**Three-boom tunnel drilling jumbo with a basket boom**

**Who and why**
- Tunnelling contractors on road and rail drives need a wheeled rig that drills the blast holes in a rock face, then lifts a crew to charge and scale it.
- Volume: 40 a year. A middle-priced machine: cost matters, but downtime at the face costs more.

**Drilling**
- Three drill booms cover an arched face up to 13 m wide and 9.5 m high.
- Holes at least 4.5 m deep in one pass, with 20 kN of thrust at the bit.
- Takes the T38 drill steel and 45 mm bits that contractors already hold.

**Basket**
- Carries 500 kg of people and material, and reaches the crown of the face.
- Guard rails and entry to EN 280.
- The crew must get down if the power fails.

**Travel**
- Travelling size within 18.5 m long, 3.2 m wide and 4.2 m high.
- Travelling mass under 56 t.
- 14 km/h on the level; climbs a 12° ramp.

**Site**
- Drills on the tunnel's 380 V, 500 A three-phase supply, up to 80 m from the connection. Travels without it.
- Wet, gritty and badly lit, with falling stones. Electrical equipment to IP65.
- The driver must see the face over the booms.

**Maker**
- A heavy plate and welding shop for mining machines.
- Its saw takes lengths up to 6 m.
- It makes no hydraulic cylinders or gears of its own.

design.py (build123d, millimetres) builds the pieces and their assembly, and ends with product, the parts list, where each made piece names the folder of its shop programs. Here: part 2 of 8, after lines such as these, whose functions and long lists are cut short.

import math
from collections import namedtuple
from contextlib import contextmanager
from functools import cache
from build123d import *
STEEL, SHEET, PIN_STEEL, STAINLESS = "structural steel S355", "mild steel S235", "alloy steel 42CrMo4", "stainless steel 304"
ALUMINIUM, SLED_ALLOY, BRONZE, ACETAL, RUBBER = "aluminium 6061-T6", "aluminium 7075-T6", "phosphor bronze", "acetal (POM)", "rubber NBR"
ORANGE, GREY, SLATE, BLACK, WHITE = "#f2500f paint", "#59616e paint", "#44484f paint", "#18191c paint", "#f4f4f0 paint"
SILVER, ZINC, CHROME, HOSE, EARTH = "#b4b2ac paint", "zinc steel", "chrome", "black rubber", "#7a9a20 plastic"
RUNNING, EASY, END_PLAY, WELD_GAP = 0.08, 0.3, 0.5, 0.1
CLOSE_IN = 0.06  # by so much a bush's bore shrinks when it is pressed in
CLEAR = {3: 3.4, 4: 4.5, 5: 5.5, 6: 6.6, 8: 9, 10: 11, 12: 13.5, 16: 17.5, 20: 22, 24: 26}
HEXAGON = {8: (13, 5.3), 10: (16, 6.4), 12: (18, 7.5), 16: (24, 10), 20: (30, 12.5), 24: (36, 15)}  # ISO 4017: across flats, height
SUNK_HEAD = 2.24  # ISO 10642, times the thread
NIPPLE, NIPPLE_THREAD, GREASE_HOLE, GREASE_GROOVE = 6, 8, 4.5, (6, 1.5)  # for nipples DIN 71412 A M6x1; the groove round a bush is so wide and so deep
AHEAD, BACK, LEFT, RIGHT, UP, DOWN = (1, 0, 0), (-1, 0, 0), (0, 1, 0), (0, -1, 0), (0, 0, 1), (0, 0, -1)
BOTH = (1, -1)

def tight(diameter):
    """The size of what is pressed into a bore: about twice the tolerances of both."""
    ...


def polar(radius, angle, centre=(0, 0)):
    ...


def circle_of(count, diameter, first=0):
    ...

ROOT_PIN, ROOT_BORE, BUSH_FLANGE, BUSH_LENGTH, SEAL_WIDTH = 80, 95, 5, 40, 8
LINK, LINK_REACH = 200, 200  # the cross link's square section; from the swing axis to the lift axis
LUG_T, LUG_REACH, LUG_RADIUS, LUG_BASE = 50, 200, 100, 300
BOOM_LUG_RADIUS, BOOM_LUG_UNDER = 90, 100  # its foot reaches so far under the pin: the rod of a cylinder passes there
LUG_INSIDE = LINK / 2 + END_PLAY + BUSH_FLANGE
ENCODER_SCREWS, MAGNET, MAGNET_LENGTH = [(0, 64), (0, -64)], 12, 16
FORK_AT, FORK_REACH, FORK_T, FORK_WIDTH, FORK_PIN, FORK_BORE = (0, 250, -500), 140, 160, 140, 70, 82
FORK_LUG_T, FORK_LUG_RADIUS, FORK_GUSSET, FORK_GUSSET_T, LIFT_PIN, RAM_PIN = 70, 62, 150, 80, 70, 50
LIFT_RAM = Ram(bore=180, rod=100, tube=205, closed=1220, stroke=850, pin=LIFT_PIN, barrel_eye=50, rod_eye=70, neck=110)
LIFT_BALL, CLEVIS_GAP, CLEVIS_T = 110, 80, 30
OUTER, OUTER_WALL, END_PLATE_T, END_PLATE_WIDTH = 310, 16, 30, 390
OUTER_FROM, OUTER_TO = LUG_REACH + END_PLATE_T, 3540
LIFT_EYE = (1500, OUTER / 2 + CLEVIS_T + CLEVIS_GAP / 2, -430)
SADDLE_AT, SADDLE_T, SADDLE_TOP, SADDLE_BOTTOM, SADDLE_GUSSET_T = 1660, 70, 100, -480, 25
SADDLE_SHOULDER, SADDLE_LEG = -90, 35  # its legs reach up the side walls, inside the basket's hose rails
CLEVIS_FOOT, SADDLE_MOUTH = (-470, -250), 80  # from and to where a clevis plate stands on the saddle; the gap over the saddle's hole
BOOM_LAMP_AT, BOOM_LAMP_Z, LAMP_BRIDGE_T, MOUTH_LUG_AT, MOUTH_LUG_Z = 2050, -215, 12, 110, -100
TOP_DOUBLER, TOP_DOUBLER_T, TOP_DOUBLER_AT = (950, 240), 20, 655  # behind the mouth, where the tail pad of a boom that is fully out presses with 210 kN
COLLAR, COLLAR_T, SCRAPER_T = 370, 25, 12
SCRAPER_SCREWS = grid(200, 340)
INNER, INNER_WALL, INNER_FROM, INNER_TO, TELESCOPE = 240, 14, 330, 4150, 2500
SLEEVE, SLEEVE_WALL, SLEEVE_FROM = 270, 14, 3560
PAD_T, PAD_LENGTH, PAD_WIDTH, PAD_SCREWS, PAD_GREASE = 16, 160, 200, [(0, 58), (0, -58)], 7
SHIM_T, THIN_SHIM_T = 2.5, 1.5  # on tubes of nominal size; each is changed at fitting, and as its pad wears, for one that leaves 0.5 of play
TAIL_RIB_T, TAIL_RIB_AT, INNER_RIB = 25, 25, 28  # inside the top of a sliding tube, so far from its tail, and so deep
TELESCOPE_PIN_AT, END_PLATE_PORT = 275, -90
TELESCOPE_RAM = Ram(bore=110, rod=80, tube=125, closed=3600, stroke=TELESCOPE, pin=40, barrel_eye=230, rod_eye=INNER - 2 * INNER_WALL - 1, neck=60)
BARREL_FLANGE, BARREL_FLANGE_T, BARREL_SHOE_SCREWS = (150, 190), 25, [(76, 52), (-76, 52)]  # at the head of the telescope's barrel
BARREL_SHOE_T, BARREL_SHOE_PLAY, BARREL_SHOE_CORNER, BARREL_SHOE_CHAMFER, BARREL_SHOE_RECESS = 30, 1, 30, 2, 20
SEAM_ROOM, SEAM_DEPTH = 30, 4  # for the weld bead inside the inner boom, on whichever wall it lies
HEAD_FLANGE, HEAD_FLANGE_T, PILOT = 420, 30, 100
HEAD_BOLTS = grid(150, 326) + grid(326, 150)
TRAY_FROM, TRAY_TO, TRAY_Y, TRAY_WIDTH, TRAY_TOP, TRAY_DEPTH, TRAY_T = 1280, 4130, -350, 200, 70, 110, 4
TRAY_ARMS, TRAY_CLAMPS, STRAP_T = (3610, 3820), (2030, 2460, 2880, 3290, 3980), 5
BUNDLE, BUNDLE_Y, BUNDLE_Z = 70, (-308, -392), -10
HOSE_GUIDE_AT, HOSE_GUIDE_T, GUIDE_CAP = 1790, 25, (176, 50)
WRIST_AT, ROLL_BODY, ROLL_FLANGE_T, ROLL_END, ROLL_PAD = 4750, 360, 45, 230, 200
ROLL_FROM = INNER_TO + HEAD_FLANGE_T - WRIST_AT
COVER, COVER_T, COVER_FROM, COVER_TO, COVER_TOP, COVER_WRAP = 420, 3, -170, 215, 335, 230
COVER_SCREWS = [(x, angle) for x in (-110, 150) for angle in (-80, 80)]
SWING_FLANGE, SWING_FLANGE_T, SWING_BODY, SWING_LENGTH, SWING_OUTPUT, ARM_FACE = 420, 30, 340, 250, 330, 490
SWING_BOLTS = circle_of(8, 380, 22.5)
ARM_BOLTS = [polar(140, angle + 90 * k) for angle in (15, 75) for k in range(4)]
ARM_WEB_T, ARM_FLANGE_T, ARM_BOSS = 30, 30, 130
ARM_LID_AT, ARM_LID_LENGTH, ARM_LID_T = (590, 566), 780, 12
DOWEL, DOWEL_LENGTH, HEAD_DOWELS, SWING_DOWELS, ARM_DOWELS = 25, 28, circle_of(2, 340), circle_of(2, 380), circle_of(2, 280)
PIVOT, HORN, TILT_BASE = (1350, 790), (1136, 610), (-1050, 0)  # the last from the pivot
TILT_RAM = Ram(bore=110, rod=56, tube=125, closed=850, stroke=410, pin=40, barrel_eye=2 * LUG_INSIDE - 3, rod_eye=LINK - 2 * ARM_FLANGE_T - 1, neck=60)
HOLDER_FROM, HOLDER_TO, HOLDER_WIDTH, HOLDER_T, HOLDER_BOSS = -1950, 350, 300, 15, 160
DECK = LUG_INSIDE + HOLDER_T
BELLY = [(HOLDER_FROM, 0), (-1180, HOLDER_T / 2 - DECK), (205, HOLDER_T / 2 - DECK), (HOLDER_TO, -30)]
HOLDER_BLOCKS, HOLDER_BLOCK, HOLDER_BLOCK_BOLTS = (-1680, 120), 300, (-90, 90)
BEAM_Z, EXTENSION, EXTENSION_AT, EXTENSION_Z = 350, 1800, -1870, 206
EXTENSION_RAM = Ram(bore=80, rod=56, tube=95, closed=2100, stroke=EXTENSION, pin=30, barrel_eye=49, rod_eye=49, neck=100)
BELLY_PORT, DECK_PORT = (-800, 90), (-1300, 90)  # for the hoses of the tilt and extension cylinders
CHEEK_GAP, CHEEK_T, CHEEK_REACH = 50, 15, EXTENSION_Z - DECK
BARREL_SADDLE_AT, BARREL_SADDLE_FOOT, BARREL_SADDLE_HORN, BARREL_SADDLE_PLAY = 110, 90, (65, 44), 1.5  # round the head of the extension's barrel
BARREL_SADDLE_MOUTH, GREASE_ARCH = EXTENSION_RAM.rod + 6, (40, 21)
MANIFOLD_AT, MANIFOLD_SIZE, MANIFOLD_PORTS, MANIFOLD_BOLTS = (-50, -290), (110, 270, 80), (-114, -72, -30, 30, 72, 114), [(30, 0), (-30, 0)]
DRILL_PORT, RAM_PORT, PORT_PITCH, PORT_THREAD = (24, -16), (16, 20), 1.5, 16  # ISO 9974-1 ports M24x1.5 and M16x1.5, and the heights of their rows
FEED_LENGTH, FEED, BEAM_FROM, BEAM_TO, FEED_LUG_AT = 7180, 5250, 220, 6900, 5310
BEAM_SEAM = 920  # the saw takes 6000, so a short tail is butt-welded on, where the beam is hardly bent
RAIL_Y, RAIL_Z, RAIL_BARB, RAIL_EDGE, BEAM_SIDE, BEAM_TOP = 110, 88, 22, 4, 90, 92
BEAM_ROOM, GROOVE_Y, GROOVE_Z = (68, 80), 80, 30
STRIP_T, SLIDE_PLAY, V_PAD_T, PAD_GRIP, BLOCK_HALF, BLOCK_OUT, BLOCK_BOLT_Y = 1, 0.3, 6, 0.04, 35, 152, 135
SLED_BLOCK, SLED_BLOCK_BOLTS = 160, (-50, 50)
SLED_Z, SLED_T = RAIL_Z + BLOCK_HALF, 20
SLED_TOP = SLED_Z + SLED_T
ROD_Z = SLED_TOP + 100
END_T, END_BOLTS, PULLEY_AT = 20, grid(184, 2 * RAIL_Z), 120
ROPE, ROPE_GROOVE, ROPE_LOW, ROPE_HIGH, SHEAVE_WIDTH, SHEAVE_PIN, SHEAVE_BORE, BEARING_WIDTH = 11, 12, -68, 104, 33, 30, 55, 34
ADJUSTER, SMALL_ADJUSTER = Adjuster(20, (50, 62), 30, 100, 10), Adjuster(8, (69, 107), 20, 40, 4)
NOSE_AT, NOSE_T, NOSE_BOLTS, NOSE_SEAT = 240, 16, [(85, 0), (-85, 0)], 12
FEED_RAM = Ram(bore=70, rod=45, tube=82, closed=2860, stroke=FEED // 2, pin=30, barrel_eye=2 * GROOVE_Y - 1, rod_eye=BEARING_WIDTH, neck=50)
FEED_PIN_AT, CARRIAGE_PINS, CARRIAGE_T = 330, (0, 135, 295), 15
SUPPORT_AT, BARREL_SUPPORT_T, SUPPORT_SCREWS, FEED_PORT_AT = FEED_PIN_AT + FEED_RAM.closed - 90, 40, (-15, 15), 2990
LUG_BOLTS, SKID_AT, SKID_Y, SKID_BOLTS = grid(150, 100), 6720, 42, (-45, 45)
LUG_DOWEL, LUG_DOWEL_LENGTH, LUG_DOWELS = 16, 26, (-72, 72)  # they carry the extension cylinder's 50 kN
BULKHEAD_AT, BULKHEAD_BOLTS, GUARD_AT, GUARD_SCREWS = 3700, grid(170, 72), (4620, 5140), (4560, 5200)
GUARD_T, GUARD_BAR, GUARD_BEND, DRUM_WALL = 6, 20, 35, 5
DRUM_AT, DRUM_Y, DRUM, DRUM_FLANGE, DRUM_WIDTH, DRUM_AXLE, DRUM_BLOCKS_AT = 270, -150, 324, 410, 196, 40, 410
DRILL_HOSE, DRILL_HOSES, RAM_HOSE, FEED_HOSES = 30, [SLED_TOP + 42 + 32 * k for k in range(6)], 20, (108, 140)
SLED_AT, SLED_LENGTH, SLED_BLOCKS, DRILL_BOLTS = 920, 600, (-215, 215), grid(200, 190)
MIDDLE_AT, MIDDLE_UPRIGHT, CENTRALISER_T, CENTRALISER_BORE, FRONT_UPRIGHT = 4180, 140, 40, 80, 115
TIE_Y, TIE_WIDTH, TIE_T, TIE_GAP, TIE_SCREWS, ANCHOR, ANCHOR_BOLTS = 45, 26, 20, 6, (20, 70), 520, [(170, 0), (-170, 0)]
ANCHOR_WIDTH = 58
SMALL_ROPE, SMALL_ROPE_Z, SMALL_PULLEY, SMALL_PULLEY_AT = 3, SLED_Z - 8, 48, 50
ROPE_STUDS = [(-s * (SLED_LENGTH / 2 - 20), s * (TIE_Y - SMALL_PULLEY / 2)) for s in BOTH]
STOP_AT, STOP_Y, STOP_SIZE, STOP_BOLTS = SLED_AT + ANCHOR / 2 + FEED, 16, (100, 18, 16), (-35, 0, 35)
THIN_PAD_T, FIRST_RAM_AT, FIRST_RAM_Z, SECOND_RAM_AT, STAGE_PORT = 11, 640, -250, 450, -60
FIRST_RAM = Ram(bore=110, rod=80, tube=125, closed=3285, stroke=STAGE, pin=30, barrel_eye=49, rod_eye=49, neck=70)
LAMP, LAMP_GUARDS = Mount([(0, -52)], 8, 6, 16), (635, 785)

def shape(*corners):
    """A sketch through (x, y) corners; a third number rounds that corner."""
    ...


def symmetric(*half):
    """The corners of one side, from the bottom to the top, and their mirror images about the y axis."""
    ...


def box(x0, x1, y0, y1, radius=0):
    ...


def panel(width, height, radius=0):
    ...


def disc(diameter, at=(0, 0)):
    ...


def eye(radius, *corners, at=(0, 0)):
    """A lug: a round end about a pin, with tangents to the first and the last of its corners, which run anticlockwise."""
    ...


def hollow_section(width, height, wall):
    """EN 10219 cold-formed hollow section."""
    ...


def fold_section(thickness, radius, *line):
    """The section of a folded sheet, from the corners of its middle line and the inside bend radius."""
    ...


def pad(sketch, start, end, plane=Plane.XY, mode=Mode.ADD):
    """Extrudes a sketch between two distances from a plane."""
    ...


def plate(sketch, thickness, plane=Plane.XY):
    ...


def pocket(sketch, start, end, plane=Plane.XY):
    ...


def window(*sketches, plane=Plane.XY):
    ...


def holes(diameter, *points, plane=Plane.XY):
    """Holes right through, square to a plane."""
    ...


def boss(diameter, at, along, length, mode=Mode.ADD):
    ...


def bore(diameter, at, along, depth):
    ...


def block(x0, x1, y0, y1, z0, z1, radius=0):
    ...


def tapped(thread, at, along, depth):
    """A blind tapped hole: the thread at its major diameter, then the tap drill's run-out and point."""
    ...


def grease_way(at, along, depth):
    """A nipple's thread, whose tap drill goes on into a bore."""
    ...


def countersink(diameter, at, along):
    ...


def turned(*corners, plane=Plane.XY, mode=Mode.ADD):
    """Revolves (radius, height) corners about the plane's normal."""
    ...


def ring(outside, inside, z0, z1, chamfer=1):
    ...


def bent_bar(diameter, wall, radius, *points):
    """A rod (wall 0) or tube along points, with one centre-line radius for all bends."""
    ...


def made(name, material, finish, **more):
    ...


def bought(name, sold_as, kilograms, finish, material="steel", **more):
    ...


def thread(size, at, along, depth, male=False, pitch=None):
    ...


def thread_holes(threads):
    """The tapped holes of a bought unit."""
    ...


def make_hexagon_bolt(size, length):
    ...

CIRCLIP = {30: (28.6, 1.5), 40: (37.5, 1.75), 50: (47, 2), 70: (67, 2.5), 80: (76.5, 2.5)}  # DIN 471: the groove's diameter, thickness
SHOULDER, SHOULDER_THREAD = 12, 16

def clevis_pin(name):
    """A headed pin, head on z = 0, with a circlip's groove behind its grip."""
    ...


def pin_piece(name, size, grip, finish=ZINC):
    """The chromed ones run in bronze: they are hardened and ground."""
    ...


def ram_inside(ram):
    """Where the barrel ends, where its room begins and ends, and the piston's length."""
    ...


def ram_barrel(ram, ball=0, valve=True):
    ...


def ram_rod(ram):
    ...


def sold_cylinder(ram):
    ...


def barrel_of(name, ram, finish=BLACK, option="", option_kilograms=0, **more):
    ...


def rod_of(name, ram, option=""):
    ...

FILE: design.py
@pin_piece("Lift cylinder pin", LIFT_PIN, FORK_WIDTH)
def make_lift_cylinder_pin():
    return clevis_pin("Lift cylinder pin")


@barrel_of("Lift cylinder", LIFT_RAM)
def make_lift_cylinder_barrel():
    return ram_barrel(LIFT_RAM, ball=LIFT_BALL)


@rod_of("Lift cylinder", LIFT_RAM)
def make_lift_cylinder_rod():
    return ram_rod(LIFT_RAM)


@bought("Lift cylinder ball", sold_cylinder(LIFT_RAM), 2.6, CHROME)
def make_lift_cylinder_ball():
    with BuildPart() as part:
        Sphere(LIFT_BALL / 2)
        plate(disc(LIFT_PIN + 10), CLEVIS_GAP - 2 * END_PLAY)
        Box(LIFT_BALL, LIFT_BALL, CLEVIS_GAP - 2 * END_PLAY, mode=Mode.INTERSECT)
        holes(LIFT_PIN, (0, 0))
    return part.part


# ================================================================ outer boom
@made("Boom end plate", STEEL, ORANGE)
def make_boom_end_plate():
    """Its lower corners are cut away for the rods of the cylinders, when the boom is raised and swung out."""
    half = OUTER / 2 + 15
    with BuildPart() as part:
        plate(shape(*symmetric((OUTER / 2 - 10, -half, 20), (END_PLATE_WIDTH / 2, -BOOM_LUG_UNDER, 25), (END_PLATE_WIDTH / 2, half, 25))), END_PLATE_T)
        holes(70, (0, END_PLATE_PORT))
    return part.part


def pad_holes(size, at):
    """The screw holes of four wear pads round a tube."""
    points = [(y, at) for _, y in PAD_SCREWS]
    holes(size, *points, plane=Plane.XZ)
    holes(size, *points, plane=Plane.YZ)


def mouth_holes(size, mouth):
    """The screws of four mouth pads, and a grease nipple behind each."""
    at = mouth - PAD_LENGTH / 2 - 10
    pad_holes(CLEAR[size], at)
    for plane in (Plane.XZ, Plane.YZ):
        holes(NIPPLE, (0, at), plane=plane)


def tail_nipple(tail):
    """In the top of an outer boom, over the tail pad when that is drawn in."""
    bore(NIPPLE, (0, OUTER / 2, tail + PAD_LENGTH / 2 + 5), RIGHT, OUTER_WALL + 1)


@made("Outer boom", STEEL, ORANGE)
def make_outer_boom():
    with BuildPart() as part:
        pad(hollow_section(OUTER, OUTER, OUTER_WALL), OUTER_FROM, OUTER_TO)
        mouth_holes(10, OUTER_TO)
        tail_nipple(INNER_FROM)
        holes(TELESCOPE_RAM.pin, (0, TELESCOPE_PIN_AT), plane=Plane.YZ)
    return part.part


@made("Mouth collar", STEEL, ORANGE)
def make_mouth_collar():
    with BuildPart() as part:
        plate(panel(COLLAR, COLLAR, 45), COLLAR_T)
        window(panel(OUTER + 2 * WELD_GAP, OUTER + 2 * WELD_GAP, 2 * OUTER_WALL))
        holes(10, *SCRAPER_SCREWS)
    return part.part


@made("Scraper", RUBBER, HOSE)
def make_scraper():
    with BuildPart() as part:
        plate(panel(COLLAR, COLLAR, 45), SCRAPER_T)
        window(panel(INNER + 0.4, INNER + 0.4, 2 * INNER_WALL), box(-COLLAR, COLLAR, -COLLAR, 1))
        holes(SHOULDER + END_PLAY, *SCRAPER_SCREWS)
    return part.part


@made("Saddle", STEEL, ORANGE)
def make_saddle():
    """On the basket boom its hole guides the barrel of the first stage's cylinder, and keeps it from buckling."""
    seat, out = OUTER / 2 + WELD_GAP, LIFT_EYE[1] + CLEVIS_GAP / 2 + CLEVIS_T + 12
    with BuildPart() as part:
        plate(shape(*symmetric((out, SADDLE_BOTTOM, 30), (out, -240, 30), (seat + SADDLE_LEG, SADDLE_SHOULDER, 30), (seat + SADDLE_LEG, SADDLE_TOP, 20))), SADDLE_T)
        window(box(-seat, seat, -seat, seat, 2 * OUTER_WALL), box(-SADDLE_MOUTH / 2, SADDLE_MOUTH / 2, FIRST_RAM_Z, 0))
        holes(FIRST_RAM.tube + 2 * BARREL_SADDLE_PLAY, (0, FIRST_RAM_Z))
    return part.part


@made("Clevis plate", STEEL, ORANGE)
def make_clevis_plate():
    reach, low, top = SADDLE_AT - LIFT_EYE[0], CLEVIS_FOOT[0] - LIFT_EYE[2], CLEVIS_FOOT[1] - LIFT_EYE[2]
    with BuildPart() as part:
        plate(eye(75, (reach, low), (reach, top), (90, top)), CLEVIS_T)
        holes(LIFT_PIN, (0, 0))
    return part.part


@made("Saddle gusset", STEEL, ORANGE)
def make_saddle_gusset():
    """Lapped on the boom's side wall, in line with an inner clevis plate."""
    with BuildPart() as part:
        plate(shape((0, -60), (0, SADDLE_BOTTOM + 10), (40, SADDLE_BOTTOM + 10), (800, -OUTER / 2), (850, -60)), SADDLE_GUSSET_T)
    return part.part


@made("Lamp bridge", STEEL, ORANGE)
def make_lamp_bridge():
    """Between the saddle's gussets."""
    half = OUTER / 2 - WELD_GAP
    with BuildPart() as part:
        plate(box(-half, half, BOOM_LAMP_Z - 100, -OUTER / 2), LAMP_BRIDGE_T)
        mount_holes(LAMP, (0, BOOM_LAMP_Z))
    return part.part


@made("Top doubler", STEEL, ORANGE)
def make_top_doubler():
    with BuildPart() as part:
        plate(panel(*TOP_DOUBLER, 40), TOP_DOUBLER_T)
    return part.part


@made("Mouth lug", STEEL, ORANGE)
def make_mouth_lug():
    """The boom is lashed by it for transport."""
    with BuildPart() as part:
        plate(eye(38, (-90, -50), (70, -50)), 16)
        holes(36, (0, 0))
    return part.part


@made("Root doubler", STEEL, ORANGE)
def make_root_doubler():
    with BuildPart() as part:
        plate(shape((0, -115, 20), (520, -115, 60), (850, -30, 20), (850, 30, 20), (520, 115, 60), (0, 115, 20)), 10)
    return part.part


def bundle_seats():
    holes(BUNDLE, *((y, BUNDLE_Z) for y in BUNDLE_Y))


@made("Hose guide", STEEL, ORANGE)
def make_hose_guide():
    """With its cap it holds both bundles in the tray's line. The tray slides over them, and what it gives up hangs in the loop at the wrist."""
    root, near, far = -OUTER / 2 - SADDLE_GUSSET_T, TRAY_Y + GUIDE_CAP[0] / 2, TRAY_Y - GUIDE_CAP[0] / 2
    with BuildPart() as part:
        plate(shape((root, -70), (root, -220), (far, -90, 30), (far, BUNDLE_Z), (near, BUNDLE_Z), (near, -70, 10)), HOSE_GUIDE_T)
        bundle_seats()
        tapped(8, (TRAY_Y, BUNDLE_Z, 0), RIGHT, 24)
    return part.part


@made("Guide cap", STEEL, ORANGE)
def make_guide_cap():
    near, far, top = TRAY_Y + GUIDE_CAP[0] / 2, TRAY_Y - GUIDE_CAP[0] / 2, BUNDLE_Z + GUIDE_CAP[1]
    with BuildPart() as part:
        plate(shape((near, BUNDLE_Z), (near, top, 25), (far, top, 25), (far, BUNDLE_Z)), HOSE_GUIDE_T)
        bundle_seats()
        holes(CLEAR[8], (TRAY_Y, 0), plane=Plane.XZ)
    return part.part


def pad_shim(thickness):
    with BuildPart() as part:
        plate(panel(PAD_LENGTH, PAD_WIDTH, 10), thickness)
        holes(CLEAR[10], *PAD_SCREWS)
        holes(PAD_GREASE, (0, 0))
    return part.part


@made("Pad shim", STAINLESS, "stainless steel")
def make_pad_shim():
    return pad_shim(SHIM_T)


@made("Thin pad shim", STAINLESS, "stainless steel")
def make_thin_pad_shim():
    return pad_shim(THIN_SHIM_T)


@made("Mouth pad", BRONZE, "bronze")
def make_mouth_pad():
    with BuildPart() as part:
        plate(panel(PAD_LENGTH, PAD_WIDTH, 10), PAD_T)
        holes(10, *PAD_SCREWS)
        holes(PAD_GREASE, (0, 0))
    return part.part


@made("Tail pad", BRONZE, "bronze")
def make_tail_pad():
    with BuildPart() as part:
        plate(panel(PAD_LENGTH, PAD_WIDTH, 10), PAD_T)
        holes(CLEAR[10], *PAD_SCREWS)
        for x, y in PAD_SCREWS:
            countersink(SUNK_HEAD * 10 + 4, (x, y, PAD_T / 2), DOWN)
    return part.part


def tail_rib(tube, wall, depth):
    """Under the top tail pad: it keeps the open end of the tube square, and clears the cylinder inside."""
    inside = tube - 2 * wall - 2 * WELD_GAP
    with BuildPart() as part:
        plate(panel(inside, inside, wall), TAIL_RIB_T)
        window(box(-tube, tube, -tube, inside / 2 - depth))
    return part.part


@made("Inner tail rib", STEEL, "steel")
def make_inner_tail_rib():
    return tail_rib(INNER, INNER_WALL, INNER_RIB)


FLANGED = ", head flange tapped for guide shoes"


def barrel_flange_at(ram):
    return ram_inside(ram)[0] - BARREL_FLANGE_T


def barrel_threads(ram, screws):
    return [thread(10, (barrel_flange_at(ram), s * y, z), AHEAD, BARREL_FLANGE_T) for z, y in screws for s in BOTH]


def flanged_barrel(ram, flange, screws):
    at = barrel_flange_at(ram)
    with BuildPart() as part:
        add(ram_barrel(ram, valve=False))
        pad(panel(*flange, 15) - disc(ram.bore), at, at + BARREL_FLANGE_T, Plane.YZ)
        thread_holes(barrel_threads(ram, screws))
    return part.part


@barrel_of("Telescope cylinder", TELESCOPE_RAM, option=FLANGED, option_kilograms=3, threads=barrel_threads(TELESCOPE_RAM, BARREL_SHOE_SCREWS))
def make_telescope_cylinder_barrel():
    return flanged_barrel(TELESCOPE_RAM, BARREL_FLANGE, BARREL_SHOE_SCREWS)


@rod_of("Telescope cylinder", TELESCOPE_RAM, option=FLANGED)
def make_telescope_cylinder_rod():
    return ram_rod(TELESCOPE_RAM)


def barrel_shoe_outline(ram, tube, wall):
    half, foot = tube / 2 - wall - BARREL_SHOE_PLAY, SEAM_ROOM / 2
    blank = shape(*symmetric((half, foot), (half, half, BARREL_SHOE_CORNER)))
    return blank - disc(ram.tube + 2 * END_PLAY) - disc(2 * SEAM_ROOM, (0, half + SEAM_ROOM - SEAM_DEPTH))


def barrel_shoe(ram, tube, wall, screws):
    """One over and one under the head of a barrel. They slide, greased, on the four walls inside the tube, and keep the cylinder from buckling."""
    with BuildPart() as part:
        pad(barrel_shoe_outline(ram, tube, wall), 0, BARREL_SHOE_T)
        chamfer(part.faces().filter_by(Plane.XY).edges(), BARREL_SHOE_CHAMFER)
        holes(CLEAR[SHOULDER], *screws)
        for x, y in screws:
            bore(BARREL_SHOE_RECESS, (x, y, SHOULDER), UP, BARREL_SHOE_T)
    return part.part


@made("Barrel shoe", ACETAL, "black plastic")
def make_barrel_shoe():
    return barrel_shoe(TELESCOPE_RAM, INNER, INNER_WALL, BARREL_SHOE_SCREWS)


@pin_piece("Telescope base pin", TELESCOPE_RAM.pin, OUTER)
def make_telescope_base_pin():
    return clevis_pin("Telescope base pin")


@pin_piece("Telescope head pin", TELESCOPE_RAM.pin, SLEEVE)
def make_telescope_head_pin():
    return clevis_pin("Telescope head pin")


# ================================================================ inner boom and hose tray
@made("Inner boom", STEEL, "steel")
def make_inner_boom():
    """Bare and greased, as the pads run on it."""
    with BuildPart() as part:
        pad(hollow_section(INNER, INNER, INNER_WALL), INNER_FROM, INNER_TO)
        pad_holes(10, INNER_FROM + PAD_LENGTH / 2 + 5)
        holes(TELESCOPE_RAM.pin, (0, TELESCOPE_PIN_AT + TELESCOPE_RAM.closed), plane=Plane.YZ)
    return part.part


@made("Head sleeve", STEEL, ORANGE)
def make_head_sleeve():
    with BuildPart() as part:
        pad(hollow_section(SLEEVE, SLEEVE, SLEEVE_WALL), SLEEVE_FROM, INNER_TO)
        holes(TELESCOPE_RAM.pin, (0, TELESCOPE_PIN_AT + TELESCOPE_RAM.closed), plane=Plane.YZ)
    return part.part


@made("Head flange", STEEL, ORANGE)
def make_head_flange():
    with BuildPart() as part:
        plate(disc(HEAD_FLANGE), HEAD_FLANGE_T)
        holes(PILOT, (0, 0))
        holes(CLEAR[20], *HEAD_BOLTS)
        holes(DOWEL, *HEAD_DOWELS)
    return part.part


@made("Tray arm", STEEL, ORANGE)
def make_tray_arm():
    near, far = TRAY_Y + TRAY_WIDTH / 2, TRAY_Y - TRAY_WIDTH / 2
    with BuildPart() as part:
        plate(shape((-SLEEVE / 2, -45), (-SLEEVE / 2, 100), (near, TRAY_TOP + 55), (far + 20, TRAY_TOP + 20), (far + 20, TRAY_TOP), (near, TRAY_TOP), (near, TRAY_TOP - 70)), 12)
    return part.part


@made("Hose tray", SHEET, ORANGE)
def make_hose_tray():
    y, top = (TRAY_WIDTH - TRAY_T) / 2, -TRAY_T / 2
    with BuildPart() as part:
        pad(fold_section(TRAY_T, 6, (-y, -TRAY_DEPTH), (-y, top), (y, top), (y, -TRAY_DEPTH)), TRAY_FROM, TRAY_TO)
    return part.part


@made("Hose clamp", SHEET, ORANGE)
def make_hose_clamp():
    y = (TRAY_WIDTH + STRAP_T) / 2
    with BuildPart() as part:
        plate(fold_section(STRAP_T, 8, (-y, 70), (-y, 0), (y, 0), (y, 70)), 150)
        pocket(panel(130, 56, 20), -10, 10, Plane.XZ)
    return part.part


# ================================================================ wrist
ROLL_UNIT = "helical hydraulic rotary actuator 36 kN m at 230 bar, 360 degrees, with bearings, dowels, counterbalance valve and angle encoder"
SWING_UNIT = "vane hydraulic rotary actuator 32 kN m at 230 bar, 270 degrees, with bearings, dowels, counterbalance valve and angle encoder"
ROLL_SHAFT_THREADS = [thread(20, (ROLL_FROM, y, z), AHEAD, 36) for y, z in HEAD_BOLTS]
ROLL_HOUSING_THREADS = [thread(16, (x, ROLL_PAD, z), RIGHT, 30) for x, z in SWING_BOLTS] + [
    thread(8, (x, *polar(COVER / 2 - COVER_T, 180 + angle)), (0, *polar(1, angle)), 22) for x, angle in COVER_SCREWS]
SWING_THREADS = [thread(20, (x, y, ARM_FACE - ROLL_PAD), DOWN, 34) for x, y in ARM_BOLTS]


@bought("Roll actuator shaft", ROLL_UNIT, 105, BLACK, threads=ROLL_SHAFT_THREADS)
def make_roll_actuator_shaft():
    start, end = ROLL_FROM + ROLL_FLANGE_T, ROLL_END - 40
    with BuildPart() as part:
        turned((0, ROLL_FROM), (HEAD_FLANGE / 2, ROLL_FROM), (HEAD_FLANGE / 2, start), (90, start), (90, end - 60), (120, end - 60), (120, end), (0, end), plane=Plane.YZ)
        boss(PILOT - EASY, (ROLL_FROM, 0, 0), BACK, 12)
        for y, z in HEAD_DOWELS:
            boss(DOWEL - RUNNING, (ROLL_FROM, y, z), BACK, DOWEL_LENGTH)
        thread_holes(ROLL_SHAFT_THREADS)
    return part.part


@bought("Roll actuator housing", ROLL_UNIT, 215, BLACK, threads=ROLL_HOUSING_THREADS)
def make_roll_actuator_housing():
    start, end, r = ROLL_FROM + ROLL_FLANGE_T + END_PLAY, ROLL_END - 40, ROLL_BODY / 2
    with BuildPart() as part:
        turned((0, start), (r - 25, start), (r - 25, start + 50), (r, start + 75), (r, ROLL_END - 20), (r - 20, ROLL_END), (0, ROLL_END), plane=Plane.YZ)
        pad(disc(SWING_FLANGE), -ROLL_PAD, 35 - ROLL_PAD, Plane.XZ)
        boss(300, (0, 60, 0), LEFT, ROLL_PAD - 80)
        for x, angle in COVER_SCREWS:
            boss(24, (x, *polar(r - 10, 180 + angle)), (0, *polar(1, 180 + angle)), COVER / 2 - COVER_T - r + 9.6)
        turned((0, start), (90.05, start), (90.05, end - 60.5), (120.05, end - 60.5), (120.05, end + 0.5), (0, end + 0.5), plane=Plane.YZ, mode=Mode.SUBTRACT)
        for x, z in SWING_DOWELS:
            bore(DOWEL, (x, ROLL_PAD, z), RIGHT, DOWEL_LENGTH + 2)
        thread_holes(ROLL_HOUSING_THREADS)
    return part.part


@made("Cover shell", SHEET, ORANGE)
def make_cover_shell():
    r = COVER / 2
    with BuildPart() as part:
        revolve(Rot(180 - COVER_WRAP / 2, 0, 0) * box(COVER_FROM, COVER_TO, r - COVER_T, r), Axis.X, COVER_WRAP)
        for x, angle in COVER_SCREWS:
            bore(CLEAR[8], (x, *polar(r + 1, 180 + angle)), (0, *polar(1, angle)), 10)
    return part.part


DOME_BEND, DOME = 50, [(0, COVER_TOP - COVER_TO), (86, COVER_TOP - COVER_TO), (COVER / 2 - COVER_T / 2, 50), (COVER / 2 - COVER_T / 2, 0)]


@made("Cover dome", SHEET, ORANGE)
def make_cover_dome():
    with BuildPart() as part:
        revolve(Plane.XZ * fold_section(COVER_T, DOME_BEND, *DOME), Axis.Z)
    return part.part


@bought("Swing actuator case", SWING_UNIT, 120, BLACK)
def make_swing_actuator_case():
    r = SWING_BODY / 2
    with BuildPart() as part:
        turned((0, 0), (SWING_FLANGE / 2, 0), (SWING_FLANGE / 2, SWING_FLANGE_T), (r, SWING_FLANGE_T), (r, SWING_LENGTH), (80.05, SWING_LENGTH), (80.05, 100.5), (120.05, 100.5), (120.05, 39.5), (0, 39.5))
        block(-r - 45, -r + 20, -50, 50, 90, 200, 8)  # valve
        for x, y in SWING_DOWELS:
            boss(DOWEL - RUNNING, (x, y, 0), DOWN, DOWEL_LENGTH)
        holes(CLEAR[16], *SWING_BOLTS)
    return part.part


@bought("Swing actuator output", SWING_UNIT, 60, BLACK, threads=SWING_THREADS)
def make_swing_actuator_output():
    face = ARM_FACE - ROLL_PAD
    with BuildPart() as part:
        turned((0, 40), (120, 40), (120, 100), (80, 100), (80, SWING_LENGTH + END_PLAY), (SWING_OUTPUT / 2, SWING_LENGTH + END_PLAY), (SWING_OUTPUT / 2, face), (0, face))
        boss(PILOT - EASY, (0, 0, face), UP, 12)
        for x, y in ARM_DOWELS:
            boss(DOWEL - RUNNING, (x, y, face), UP, DOWEL_LENGTH)
        thread_holes(SWING_THREADS)
    return part.part


@made("Arm web", STEEL, ORANGE)
def make_arm_web():
    half = LINK / 2
    with BuildPart() as part:
        plate(eye(SWING_OUTPUT / 2 + 5, (420, -half), (1020, -half), (1020, half), (420, half)), ARM_WEB_T)
        holes(PILOT, (0, 0))
        holes(CLEAR[20], *ARM_BOLTS)
        holes(DOWEL, *ARM_DOWELS)
    return part.part


@made("Arm lid", STEEL, ORANGE)
def make_arm_lid():
    """Closes the arm to a box, which the feed's thrust twists with 16 kN m."""
    with BuildPart() as part:
        plate(panel(ARM_LID_LENGTH, LINK - 2 * ARM_FLANGE_T - 2 * WELD_GAP), ARM_LID_T)
    return part.part


@made("Arm flange", STEEL, ORANGE)
def make_arm_flange():
    face = ARM_FACE + ARM_WEB_T
    with BuildPart() as part:
        plate(eye(88, (1120, 760), (480, 630), (-110, 590), (-130, face), (1000, face), (1150, 555), at=PIVOT), ARM_FLANGE_T)
        holes(ARM_BOSS + 2 * WELD_GAP, PIVOT)
        holes(TILT_RAM.pin, HORN)
    return part.part


@made("Arm boss", STEEL, ORANGE)
def make_arm_boss():
    with BuildPart() as part:
        ring(ARM_BOSS, ROOT_PIN, -LINK / 2, LINK / 2)
        bore(CLEAR[16], (ARM_BOSS / 2, 0, 0), BACK, 40)
    return part.part


@barrel_of("Tilt cylinder", TILT_RAM)
def make_tilt_cylinder_barrel():
    return ram_barrel(TILT_RAM, valve=False)


@rod_of("Tilt cylinder", TILT_RAM)
def make_tilt_cylinder_rod():
    return ram_rod(TILT_RAM)


@pin_piece("Tilt base pin", TILT_RAM.pin, 2 * DECK)
def make_tilt_base_pin():
    return clevis_pin("Tilt base pin")


@pin_piece("Tilt horn pin", TILT_RAM.pin, LINK)
def make_tilt_horn_pin():
    return clevis_pin("Tilt horn pin")

# ================================================================ feed holder
@made("Holder deck", STEEL, ORANGE)
def make_holder_deck():
    with BuildPart() as part:
        plate(box(HOLDER_FROM, HOLDER_TO, -HOLDER_WIDTH / 2, HOLDER_WIDTH / 2), HOLDER_T)
        holes(HOLDER_BOSS + 2 * WELD_GAP, (0, 0))
        holes(TILT_RAM.pin, TILT_BASE)
        holes(60, DECK_PORT)
    return part.part


@made("Holder belly", SHEET, ORANGE)
def make_holder_belly():
    (x0, z0), (x1, z1) = BELLY[:2]
    slope = Vector(x1 - x0, 0, z1 - z0).normalized()
    with BuildPart() as part:
        plate(fold_section(HOLDER_T, 40, *BELLY), HOLDER_WIDTH, Plane.XZ)
        holes(HOLDER_BOSS + 2 * WELD_GAP, (0, 0))
        holes(TILT_RAM.pin, TILT_BASE)
        holes(60, *((BELLY_PORT[0], s * BELLY_PORT[1]) for s in BOTH))  # the same piece serves a left and a right boom
        holes(60, (90, 0), plane=Plane((x0, 0, z0), x_dir=slope, z_dir=slope.cross(Vector(LEFT))))  # drain
    return part.part


@made("Holder side", STEEL, ORANGE)
def make_holder_side():
    (x0, z0), (x1, z1), (x2, z2), (x3, z3) = BELLY
    with BuildPart() as part:
        plate(shape((x0 - 10, DECK + 15, 20), (x0 - 10, z0 - 20, 20), (x1, z1 - 22, 900), (x2 + 8, z2 - 22, 120), (x3 + 15, z3 - 15, 40), (x3 + 15, DECK + 15, 20)), 12)
    return part.part


@made("Holder rib", STEEL, ORANGE)
def make_holder_rib():
    (x0, z0), (x1, z1) = BELLY[:2]
    rise = HOLDER_T / 2 / math.cos(math.atan2(z0 - z1, x1 - x0))
    with BuildPart() as part:
        plate(shape((x0 + 20, LUG_INSIDE), *((x, z0 + (z1 - z0) * (x - x0) / (x1 - x0) + rise) for x in (x0 + 20, x0 + 640)), (x0 + 560, LUG_INSIDE)), 12)
    return part.part


@made("Holder boss", STEEL, ORANGE)
def make_holder_boss():
    with BuildPart() as part:
        ring(HOLDER_BOSS, ROOT_BORE, 0, LUG_T)
        for x, y in ENCODER_SCREWS:
            tapped(8, (x, y, LUG_T), DOWN, 16)
        grease_way((HOLDER_BOSS / 2, 0, LUG_T / 2), BACK, (HOLDER_BOSS - ROOT_BORE) / 2)
    return part.part


PEDESTAL_HEIGHT = BEAM_Z - RAIL_Z - BLOCK_HALF - DECK


@made("Pedestal", STEEL, ORANGE)
def make_pedestal():
    half = HOLDER_BLOCK / 2
    with BuildPart() as part:
        plate(shape(*symmetric((half + 50, 0), (half + 50, 20), (half, PEDESTAL_HEIGHT))), 25)
        for x in HOLDER_BLOCK_BOLTS:
            tapped(12, (x, PEDESTAL_HEIGHT, 0), RIGHT, 24)
    return part.part


@made("Cylinder cheek", STEEL, ORANGE)
def make_cylinder_cheek():
    with BuildPart() as part:
        plate(eye(34, (-60, -CHEEK_REACH), (50, -CHEEK_REACH)), CHEEK_T)
        holes(EXTENSION_RAM.pin, (0, 0))
    return part.part


@made("Barrel saddle", STEEL, ORANGE)
def make_barrel_saddle():
    """Its horns reach over the head of the extension's barrel and keep the cylinder from buckling. The rod goes in between them; the grease gun passes under the arch."""
    mouth, (width, height) = BARREL_SADDLE_MOUTH / 2, GREASE_ARCH
    with BuildPart() as part:
        plate(shape(*symmetric((BARREL_SADDLE_FOOT, -CHEEK_REACH), (*BARREL_SADDLE_HORN, 10))), CHEEK_T)
        window(disc(EXTENSION_RAM.tube + 2 * BARREL_SADDLE_PLAY), box(-mouth, mouth, 0, EXTENSION_RAM.tube))
        window(box(-width / 2, width / 2, -CHEEK_REACH - height, height - CHEEK_REACH, 10))
    return part.part


@made("Manifold bracket", STEEL, ORANGE)
def make_manifold_bracket():
    edge = -HOLDER_WIDTH / 2 - MANIFOLD_AT[1]
    with BuildPart() as part:
        plate(shape(*symmetric((80, -135, 25), (140, edge))), HOLDER_T)
        holes(12, *MANIFOLD_BOLTS)
    return part.part


@made("Hose manifold", STEEL, ZINC)
def make_hose_manifold():
    """Six lines of the drill (percussion and rotation, out and back; water; oiled air) and six of the tilt, extension and feed cylinders."""
    length, width, height = MANIFOLD_SIZE
    with BuildPart() as part:
        Box(length, width, height)
        for size, z in (DRILL_PORT, RAM_PORT):
            holes(size - PORT_PITCH, *((y, z) for y in MANIFOLD_PORTS), plane=Plane.YZ)
            for y in MANIFOLD_PORTS:
                for s in BOTH:
                    bore(size, (s * length / 2, y, z), (-s, 0, 0), PORT_THREAD)
        holes(CLEAR[12], *MANIFOLD_BOLTS)
    return part.part


@barrel_of("Extension cylinder", EXTENSION_RAM)
def make_extension_cylinder_barrel():
    return ram_barrel(EXTENSION_RAM, valve=False)


@rod_of("Extension cylinder", EXTENSION_RAM)
def make_extension_cylinder_rod():
    return ram_rod(EXTENSION_RAM)


@pin_piece("Cheek pin", EXTENSION_RAM.pin, CHEEK_GAP + 2 * CHEEK_T)
def make_cheek_pin():
    return clevis_pin("Cheek pin")


# ---------------------------------------------------------------- V blocks on the rails: sections about the rail's tip, length along Z
PAD_APEX = (STRIP_T + SLIDE_PLAY) * math.sqrt(2)
PAD_BACK, PAD_LEG = PAD_APEX + V_PAD_T * math.sqrt(2), 15.5
PAD_SLANT = V_PAD_T / math.sqrt(2)
PAD_DOWEL, PAD_DOWEL_LENGTH = 8, 40  # keeps a pad from being dragged out of its dovetail


def v_pad_section():
    tip, heel = (PAD_APEX - PAD_LEG, PAD_LEG), (PAD_APEX - PAD_LEG + PAD_SLANT + PAD_GRIP, PAD_LEG + PAD_SLANT)
    return shape((PAD_APEX, 0), tip, heel, (PAD_BACK + PAD_GRIP, 0), (heel[0], -heel[1]), (tip[0], -tip[1]))


def v_pad(length):
    with BuildPart() as part:
        plate(v_pad_section(), length)
        holes(PAD_DOWEL + END_PLAY, (0, 0), plane=Plane.YZ)
    return part.part


def v_block_section():
    x, y = PAD_APEX - PAD_LEG + PAD_SLANT, PAD_LEG + PAD_SLANT
    half = [(x, y), (x - 2.8, y - 2.8), (x - 6, y + 0.4), (x - 6, BLOCK_HALF, 2), (BLOCK_OUT - RAIL_Y, BLOCK_HALF, 3)]
    return shape((PAD_BACK, 0), *half, *((c[0], -c[1], *c[2:]) for c in reversed(half)))


@bought("Pad dowel", f"ISO2338 {PAD_DOWEL}x{PAD_DOWEL_LENGTH}", 0.016, "steel")
def make_pad_dowel():
    with BuildPart() as part:
        boss(PAD_DOWEL, (0, 0, 0), UP, PAD_DOWEL_LENGTH)
    return part.part


@made("Holder slide block", ALUMINIUM, "aluminium")
def make_holder_slide_block():
    with BuildPart() as part:
        plate(v_block_section(), HOLDER_BLOCK)
        holes(PAD_DOWEL, (0, 0), plane=Plane.YZ)
        holes(CLEAR[12], *((BLOCK_BOLT_Y - RAIL_Y, z) for z in HOLDER_BLOCK_BOLTS), plane=Plane.XZ)
    return part.part


@made("Holder slide pad", ACETAL, "black plastic")
def make_holder_slide_pad():
    return v_pad(HOLDER_BLOCK)


@made("Sled slide block", ALUMINIUM, "aluminium")
def make_sled_slide_block():
    with BuildPart() as part:
        plate(v_block_section(), SLED_BLOCK)
        holes(PAD_DOWEL, (0, 0), plane=Plane.YZ)
        for z in SLED_BLOCK_BOLTS:
            tapped(12, (BLOCK_BOLT_Y - RAIL_Y, BLOCK_HALF, z), RIGHT, 28)
    return part.part


@made("Sled slide pad", ACETAL, "black plastic")
def make_sled_slide_pad():
    return v_pad(SLED_BLOCK)


# ================================================================ feed beam
def quarters(*corners):
    """One quarter of an outline, from the x axis to the y axis, mirrored into all four."""
    return symmetric(*((c[0], -c[1], *c[2:]) for c in reversed(corners)), *corners)


def beam_section():
    barb, (room_y, room_z) = RAIL_Y - RAIL_BARB, BEAM_ROOM
    outside = quarters((BEAM_SIDE, RAIL_Z - 40, 3), (barb - 11, RAIL_Z - 27, 3), (barb - 11, RAIL_Z - 19, 2), (barb - 7, RAIL_Z - 15, 1.5), (barb, RAIL_Z - RAIL_BARB, RAIL_EDGE),
                       (RAIL_Y, RAIL_Z, RAIL_EDGE), (barb, RAIL_Z + RAIL_BARB, RAIL_EDGE), (barb - 10, RAIL_Z + RAIL_BARB - 10, 3), (barb - 10, BEAM_TOP, 3))
    inside = quarters((GROOVE_Y, GROOVE_Z, 2), (room_y, GROOVE_Z, 2), (room_y, room_z, 6))
    return shape(*outside) - shape(*inside)


def beam_length(end_face, inward):
    with BuildPart() as part:
        pad(beam_section(), *sorted((end_face, BEAM_SEAM)))
        for y, z in END_BOLTS:
            tapped(12, (y, z, end_face), (0, 0, inward), 30)
    return part.part


@made("Rear beam", ALUMINIUM, "aluminium")  # EN AW-6061
def make_rear_beam():
    with BuildPart() as part:
        add(beam_length(BEAM_FROM, 1))
        holes(FEED_RAM.pin, (0, FEED_PIN_AT), plane=Plane.YZ)
    return part.part


@made("Front beam", ALUMINIUM, "aluminium")  # EN AW-6061
def make_front_beam():
    with BuildPart() as part:
        add(beam_length(BEAM_TO, -1))
        for x, y in LUG_BOLTS:
            bore(12, (y, -BEAM_TOP, FEED_LUG_AT + x), LEFT, 20)
        for x in LUG_DOWELS:
            bore(LUG_DOWEL, (0, -BEAM_TOP, FEED_LUG_AT + x), LEFT, 20)
        holes(45, (0, FEED_PORT_AT), plane=Plane.YZ)  # the cylinder's hoses
        holes(CLEAR[12], *((z, SUPPORT_AT) for z in SUPPORT_SCREWS), plane=Plane.YZ)
        for s in BOTH:
            for x in SKID_BOLTS:
                bore(10, (s * SKID_Y, -BEAM_TOP, SKID_AT + x), LEFT, 20)
        for x in STOP_BOLTS:
            for s in BOTH:  # for a left or a right feed
                bore(8, (s * STOP_Y, BEAM_TOP, STOP_AT + STOP_SIZE[0] / 2 + x), RIGHT, 20)
        holes(10, *((z, BULKHEAD_AT + x) for x, z in BULKHEAD_BOLTS), plane=Plane.YZ)
        holes(8, *((0, x) for x in GUARD_SCREWS), plane=Plane.YZ)
    return part.part


@made("Rail strip", STAINLESS, "stainless steel")
def make_rail_strip():
    """Clips over the barbs of a rail, in one length so that no pad runs over a joint."""
    off = (STRIP_T / 2 + 0.05) * math.sqrt(2)
    corner, lip = (-RAIL_BARB, RAIL_BARB + off), 4.6
    with BuildPart() as part:
        plate(fold_section(STRIP_T, RAIL_EDGE, (corner[0] - lip, corner[1] - lip), corner, (off, 0), (corner[0], -corner[1]), (corner[0] - lip, lip - corner[1])), BEAM_TO - BEAM_FROM)
    return part.part


@made("Beam end plate", STEEL, ORANGE)
def make_beam_end_plate():
    with BuildPart() as part:
        plate(box(-125, 125, -117, SLED_Z - 2, 20), END_T)
        holes(CLEAR[12], *END_BOLTS)
        holes(25, (0, ROPE_LOW))
        for adjuster in (ADJUSTER, SMALL_ADJUSTER):
            holes(adjuster.size, *((s * adjuster.at[0], adjuster.at[1]) for s in BOTH))
        window(box(-12, 12, ROPE_HIGH - 12, 140, 8))
    return part.part


PULLEY_Z = (ROPE_HIGH + ROPE_LOW) / 2


@made("Pulley cheek", STEEL, ORANGE)
def make_pulley_cheek():
    with BuildPart() as part:
        plate(shape((END_T, -105), (150, -105, 40), (NOSE_AT, -62), (NOSE_AT, 62), (170, 112, 20), (END_T, 112)), CHEEK_T)
        holes(SHEAVE_PIN, (PULLEY_AT, PULLEY_Z))
    return part.part


def rope_adjuster(adjuster, rope):
    with BuildPart() as part:
        add(make_hexagon_bolt(adjuster.size, adjuster.length))
        holes(rope + 1, (0, 0))
    return part.part


def lock_nut(adjuster):
    with BuildPart() as part:
        with BuildSketch():
            RegularPolygon(HEXAGON[adjuster.size][0] / 2, 6, major_radius=False)
        extrude(amount=adjuster.nut)
        holes(adjuster.size, (0, 0))
    return part.part


def adjuster_piece(name, adjuster, kilograms):
    return bought(name, f"hollow adjusting screw M{adjuster.size}x{adjuster.length}, on the rope before its ferrule is swaged", kilograms, ZINC, threads=[thread(adjuster.size, (0, 0, 0), DOWN, adjuster.length, True)])


@adjuster_piece("Rope adjuster", ADJUSTER, 0.17)
def make_rope_adjuster():
    """Screwed outward, it tightens the feed rope, and through the sled the return rope."""
    return rope_adjuster(ADJUSTER, ROPE)


@adjuster_piece("Small rope adjuster", SMALL_ADJUSTER, 0.018)
def make_small_rope_adjuster():
    return rope_adjuster(SMALL_ADJUSTER, SMALL_ROPE)


@bought("Lock nut", f"ISO4035 M{ADJUSTER.size}", 0.036, ZINC)
def make_lock_nut():
    return lock_nut(ADJUSTER)


@bought("Small lock nut", f"ISO4035 M{SMALL_ADJUSTER.size}", 0.003, ZINC)
def make_small_lock_nut():
    return lock_nut(SMALL_ADJUSTER)


def sheave(pitch):
    rim, half, b, flank = pitch / 2 + 6, SHEAVE_WIDTH / 2, SHEAVE_BORE / 2, ROPE_GROOVE / 2
    middle = (pitch - ROPE + ROPE_GROOVE) / 2
    with BuildPart() as part:
        turned((b + 0.5, -half), (rim, -half), (rim, half), (b + 0.5, half), (b, half - 0.5), (b, 0.5 - half))
        revolve(Plane.XZ * (disc(ROPE_GROOVE, (middle, 0)) + box(middle, rim + 1, -flank, flank)), Axis.Z, mode=Mode.SUBTRACT)
    return part.part


@made("End pulley", STEEL, ZINC)
def make_end_pulley():
    return sheave(ROPE_HIGH - ROPE_LOW)


@made("Carriage sheave", STEEL, ZINC)
def make_carriage_sheave():
    return sheave(-2 * ROPE_LOW)


SHEAVE_BEARING = "sealed full-complement sheave bearing SL04 5006, 30x55x34, 50 kN dynamic"


@bought("Sheave bearing outer ring", SHEAVE_BEARING, 0.2, "steel")
def make_sheave_bearing_outer_ring():
    r, half = (SHEAVE_BORE + 0.04) / 2, SHEAVE_WIDTH / 2
    with BuildPart() as part:
        turned((20.05, -half), (r, -half), (r, half), (20.05, half), (20.05, 12.05), (24.05, 12.05), (24.05, -12.05), (20.05, -12.05))
    return part.part


@bought("Sheave bearing inner ring", SHEAVE_BEARING, 0.15, "steel")
def make_sheave_bearing_inner_ring():
    b, half = SHEAVE_PIN / 2, BEARING_WIDTH / 2
    with BuildPart() as part:
        turned((b, -half), (20, -half), (20, -12), (24, -12), (24, 12), (20, 12), (20, half), (b, half))
    return part.part


SHEAVE_GAP = BEARING_WIDTH + 2 * END_PLAY


@pin_piece("Pulley pin", SHEAVE_PIN, SHEAVE_GAP + 2 * CHEEK_T, CHROME)
def make_pulley_pin():
    return clevis_pin("Pulley pin")


@made("Nose plate", STEEL, ORANGE)
def make_nose_plate():
    with BuildPart() as part:
        plate(panel(320, 150, 35), NOSE_T)
        holes(10, *NOSE_BOLTS)
    return part.part


NOSE_PAD_T = FEED_LENGTH - BEAM_TO - NOSE_AT - NOSE_T


@made("Nose pad", "rubber NR", HOSE)  # natural rubber
def make_nose_pad():
    with BuildPart() as part:
        extrude(panel(250, 140, 30), amount=NOSE_PAD_T, taper=8)
        holes(SHOULDER + END_PLAY, *NOSE_BOLTS)
        for x, y in NOSE_BOLTS:
            bore(30, (x, y, NOSE_SEAT), UP, NOSE_PAD_T)
    return part.part


def centraliser(foot, half):
    with BuildPart() as part:
        plate(eye(68, (-half, foot + 20), (-half, foot), (half, foot), (half, foot + 20)), CENTRALISER_T)
        holes(CENTRALISER_BORE, (0, 0))
    return part.part


@made("Front centraliser", STEEL, ORANGE)
def make_front_centraliser():
    return centraliser(112 + 8 - ROD_Z, 70)


@made("Centraliser seat", STEEL, ORANGE)
def make_centraliser_seat():
    with BuildPart() as part:
        plate(panel(90, 170, 10), 8)
    return part.part


@made("Middle centraliser", STEEL, ORANGE)
def make_middle_centraliser():
    return centraliser(SLED_TOP - ROD_Z, 100)


@made("Centraliser bush", ACETAL, "black plastic")
def make_centraliser_bush():
    r, half, (groove, clip) = tight(CENTRALISER_BORE) / 2, CENTRALISER_T / 2, CIRCLIP[CENTRALISER_BORE]
    near, far, end = -half - END_PLAY, -half - END_PLAY - clip - 0.15, -half - 8
    with BuildPart() as part:
        turned((23, half + 8), (r + 8, half + 8), (r + 8, half), (r, half), (r, near), (groove / 2, near), (groove / 2, far), (r, far), (r, end + 1), (r - 1, end), (23, end), (21, end + 2), (21, half + 6))
    return part.part


@made("Feed lug plate", STEEL, ORANGE)
def make_feed_lug_plate():
    with BuildPart() as part:
        plate(panel(190, 136, 20), 12)
        holes(CLEAR[12], *LUG_BOLTS)
        holes(LUG_DOWEL, *((x, 0) for x in LUG_DOWELS))
    return part.part


@bought("Lug dowel", f"ISO2338 {LUG_DOWEL}x{LUG_DOWEL_LENGTH}", 0.041, "steel")
def make_lug_dowel():
    with BuildPart() as part:
        boss(LUG_DOWEL, (0, 0, 0), UP, LUG_DOWEL_LENGTH)
    return part.part


@made("Feed lug cheek", STEEL, ORANGE)
def make_feed_lug_cheek():
    top = BEAM_Z - EXTENSION_Z - BEAM_TOP - 12
    with BuildPart() as part:
        plate(eye(34, (52, top), (-52, top)), CHEEK_T)
        holes(EXTENSION_RAM.pin, (0, 0))
    return part.part


@made("Beam skid", STEEL, ORANGE)
def make_beam_skid():
    with BuildPart() as part:
        plate(panel(160, 56, 12), 20)
        holes(CLEAR[10], *((x, 0) for x in SKID_BOLTS))
    return part.part


@made("Sled stop", STEEL, ZINC)
def make_sled_stop():
    with BuildPart() as part:
        plate(panel(*STOP_SIZE[:2], 3), STOP_SIZE[2])
        holes(CLEAR[8], *((x, 0) for x in STOP_BOLTS))
    return part.part


@made("Bulkhead foot", STEEL, ORANGE)
def make_bulkhead_foot():
    with BuildPart() as part:
        plate(panel(210, 96, 10), 12)
        holes(CLEAR[10], *BULKHEAD_BOLTS)
    return part.part


HOSE_LINE = DRUM_Y - DRUM / 2 - DRILL_HOSE / 2 - 2


@made("Hose bulkhead", STEEL, ORANGE)
def make_hose_bulkhead():
    foot, top = -BEAM_SIDE - 12, DRILL_HOSES[-1] + 45
    with BuildPart() as part:
        plate(shape((foot, -38), (foot, 38), (-190, 38, 25), (HOSE_LINE + 55, 140, 25), (HOSE_LINE + 55, top, 20), (HOSE_LINE - 55, top), (HOSE_LINE - 55, 60), (-260, -38, 40)), 15)
        window(box(HOSE_LINE - 19, HOSE_LINE + 19, DRILL_HOSES[0] - 19, DRILL_HOSES[-1] + 19, 18))
        holes(RAM_HOSE + 2, *((HOSE_LINE, z) for z in FEED_HOSES))
    return part.part


@made("Bulkhead guard", SHEET, ORANGE)
def make_bulkhead_guard():
    with BuildPart() as part:
        plate(fold_section(GUARD_T, 10, (0, 290), (0, 0), (100, -100)), 460)
    return part.part


GUARD_BOW = [(GUARD_AT[0], -12, 0), (GUARD_AT[0], -165, 0), (GUARD_AT[1] - 190, -165, 0), (GUARD_AT[1], -65, 0), (GUARD_AT[1], -12, 0)]


@made("Guard bow", SHEET, ORANGE)
def make_guard_bow():
    with BuildPart() as part:
        bent_bar(GUARD_BAR, 0, GUARD_BEND, *GUARD_BOW)
    return part.part


@made("Guard foot", STEEL, ORANGE)
def make_guard_foot():
    with BuildPart() as part:
        plate(box(GUARD_AT[0] - 90, GUARD_AT[1] + 90, -22, 22, 10), 12)
        holes(CLEAR[8], *((x, 0) for x in GUARD_SCREWS))
    return part.part


# ---------------------------------------------------------------- inside the beam
@barrel_of("Feed cylinder", FEED_RAM)
def make_feed_cylinder_barrel():
    return ram_barrel(FEED_RAM, valve=False)


@rod_of("Feed cylinder", FEED_RAM)
def make_feed_cylinder_rod():
    return ram_rod(FEED_RAM)


@pin_piece("Feed cylinder pin", FEED_RAM.pin, 2 * BEAM_SIDE)
def make_feed_cylinder_pin():
    return clevis_pin("Feed cylinder pin")


SUPPORT_BORE = FEED_RAM.tube + RUNNING


@made("Barrel support", STEEL, ZINC)
def make_barrel_support():
    y, z = GROOVE_Y - END_PLAY, GROOVE_Z - END_PLAY
    with BuildPart() as part:
        plate(shape(*symmetric((55, -54, 8), (55, -z), (y, -z, 4), (y, z, 4), (55, z), (55, BEAM_ROOM[1] - 2, 8))), BARREL_SUPPORT_T)
        holes(SUPPORT_BORE, (0, 0))
        window(box(-6.5, 6.5, -ROPE_LOW - 7, 100, 6))  # takes the rope's ferrule
        for s in BOTH:  # the rope's 23 kN go into the beam
            for at in SUPPORT_SCREWS:
                tapped(12, (s * y, at, 0), (-s, 0, 0), 22)
    return part.part


@made("Carriage plate", STEEL, ZINC)
def make_carriage_plate():
    with BuildPart() as part:
        plate(box(-35, CARRIAGE_PINS[-1] + 50, -50, 50, 25), CARRIAGE_T)
        holes(SHEAVE_PIN, *((x, 0) for x in CARRIAGE_PINS))
    return part.part


@made("Carriage pin", PIN_STEEL, CHROME)
def make_carriage_pin():
    r, half = tight(SHEAVE_PIN) / 2, GROOVE_Y - 4
    with BuildPart() as part:
        turned((0, -half), (r - 1, -half), (r, 1 - half), (r, half - 1), (r - 1, half), (0, half))
    return part.part


@made("Carriage shoe", ACETAL, "white plastic")
def make_carriage_shoe():
    with BuildPart() as part:
        ring(2 * GROOVE_Z - 0.6, SHEAVE_PIN, SHEAVE_GAP / 2 + CARRIAGE_T, GROOVE_Y - EASY, 2)
    return part.part


# ================================================================ sleds, hose drum and rock drill
def block_bolts(*blocks):
    return [(x + dx, s * BLOCK_BOLT_Y) for x in blocks for dx in SLED_BLOCK_BOLTS for s in BOTH]


@made("Drill sled", SLED_ALLOY, "aluminium")
def make_drill_sled():
    with BuildPart() as part:
        plate(panel(SLED_LENGTH, 2 * BLOCK_OUT + 6, 15), SLED_T)
        holes(CLEAR[12], *block_bolts(*SLED_BLOCKS), *ANCHOR_BOLTS)
        holes(16, *DRILL_BOLTS)
        holes(10, *ROPE_STUDS)
    return part.part


@made("Rope anchor", STEEL, ZINC)
def make_rope_anchor():
    with BuildPart() as part:
        plate(panel(ANCHOR, ANCHOR_WIDTH, 3), 25)
        holes(12, *ANCHOR_BOLTS)
        for s in BOTH:  # a seat for each rope's ferrule
            window(box(s * (ANCHOR / 2 - 65), s * (ANCHOR / 2 - 20), -12.5, 12.5, 3), box(s * (ANCHOR / 2 - 30), s * ANCHOR, -6.5, 6.5))
    return part.part


@made("Drum sled", STEEL, ORANGE)
def make_drum_sled():
    x, out = DRUM_AT - DRUM_BLOCKS_AT, BLOCK_OUT + 3
    with BuildPart() as part:
        plate(shape((95, -out, 15), (95, out, 15), (-95, out, 15), (x - 65, -60, 40), (x - 65, DRUM_Y - 60, 40), (x + 70, DRUM_Y - 60, 40)), SLED_T)
        holes(CLEAR[12], *block_bolts(0), *((x, TIE_Y) for x in TIE_SCREWS), (-SMALL_PULLEY_AT, TIE_Y))
        holes(DRUM_AXLE + 2 * WELD_GAP, (x, DRUM_Y))
    return part.part


DRUM_FOOT, DRUM_FLANGE_T = 14, 6
DRUM_HEIGHT = DRUM_WIDTH + 2 * DRUM_FLANGE_T + 12


@made("Drum axle", STEEL, ZINC)
def make_drum_axle():
    r, top = (DRUM_AXLE - RUNNING) / 2, DRUM_FOOT - 2 + DRUM_HEIGHT + END_PLAY
    with BuildPart() as part:
        turned((0, -SLED_T), (r, -SLED_T), (r, 0), (30, 0), (30, DRUM_FOOT - 2), (r, DRUM_FOOT - 2), (r, top - 1), (r - 1, top), (0, top))
        tapped(12, (0, 0, top), DOWN, 26)
    return part.part


@made("Drum hub", STEEL, ORANGE)
def make_drum_hub():
    with BuildPart() as part:
        ring(70, DRUM_AXLE + 8, 0, DRUM_HEIGHT)
    return part.part


@made("Drum bush", BRONZE, "bronze")
def make_drum_bush():
    with BuildPart() as part:
        ring(tight(DRUM_AXLE + 8), DRUM_AXLE + CLOSE_IN, 0, 40, 0.5)
    return part.part


@made("Drum flange", SHEET, ORANGE)
def make_drum_flange():
    with BuildPart() as part:
        plate(disc(DRUM_FLANGE), DRUM_FLANGE_T)
        holes(70 + 2 * WELD_GAP, (0, 0))
        holes(70, *circle_of(6, 200))
    return part.part


@made("Drum barrel", SHEET, ORANGE)
def make_drum_barrel():
    with BuildPart() as part:
        pad(disc(DRUM) - disc(DRUM - 2 * DRUM_WALL), 0, DRUM_WIDTH)
    return part.part


@made("Drum cap", STEEL, ZINC)
def make_drum_cap():
    with BuildPart() as part:
        plate(disc(66), 8)
        holes(CLEAR[12], (0, 0))
    return part.part


@made("Centraliser sled", STEEL, ORANGE)
def make_centraliser_sled():
    out = BLOCK_OUT + 3
    with BuildPart() as part:
        plate(shape((-90, -out, 15), (90, -out, 15), (MIDDLE_UPRIGHT + 35, -115, 15), (MIDDLE_UPRIGHT + 35, 115, 15), (90, out, 15), (-90, out, 15)), SLED_T)
        holes(CLEAR[12], *block_bolts(0), *((-x, TIE_Y) for x in TIE_SCREWS), (-SMALL_PULLEY_AT, -TIE_Y))
    return part.part


ROPE_PULLEY = f"rope pulley {SMALL_PULLEY} for {SMALL_ROPE} mm rope, on a sealed ball bearing, with a hub tapped M12"
PULLEY_THREAD = [thread(12, (0, 0, 0), DOWN, 24)]


@bought("Rope pulley hub", ROPE_PULLEY, 0.05, "steel", threads=PULLEY_THREAD)
def make_rope_pulley_hub():
    z = SMALL_ROPE_Z - SLED_Z
    with BuildPart() as part:
        turned((0, 0), (10, 0), (10, z + 2), (14, z + 2), (14, z - 2), (10, z - 2), (10, -24), (0, -24))
        thread_holes(PULLEY_THREAD)
    return part.part


@bought("Rope pulley wheel", ROPE_PULLEY, 0.13, ZINC)
def make_rope_pulley_wheel():
    rim = SMALL_PULLEY / 2 + 4
    half = [(14.05, 2.05), (10.05, 2.05), (10.05, 5), (rim, 5), (rim, 3.5), ((SMALL_PULLEY - SMALL_ROPE) / 2, 1.2)]
    with BuildPart() as part:
        turned(*half, *((r, -z) for r, z in reversed(half)))
    return part.part


TIE_BOLTS = [(x, TIE_Y) for at in TIE_SCREWS for x in (DRUM_BLOCKS_AT + at, MIDDLE_AT - at)]
SMALL_PULLEYS = [(DRUM_BLOCKS_AT - SMALL_PULLEY_AT, TIE_Y), (MIDDLE_AT - SMALL_PULLEY_AT, -TIE_Y)]
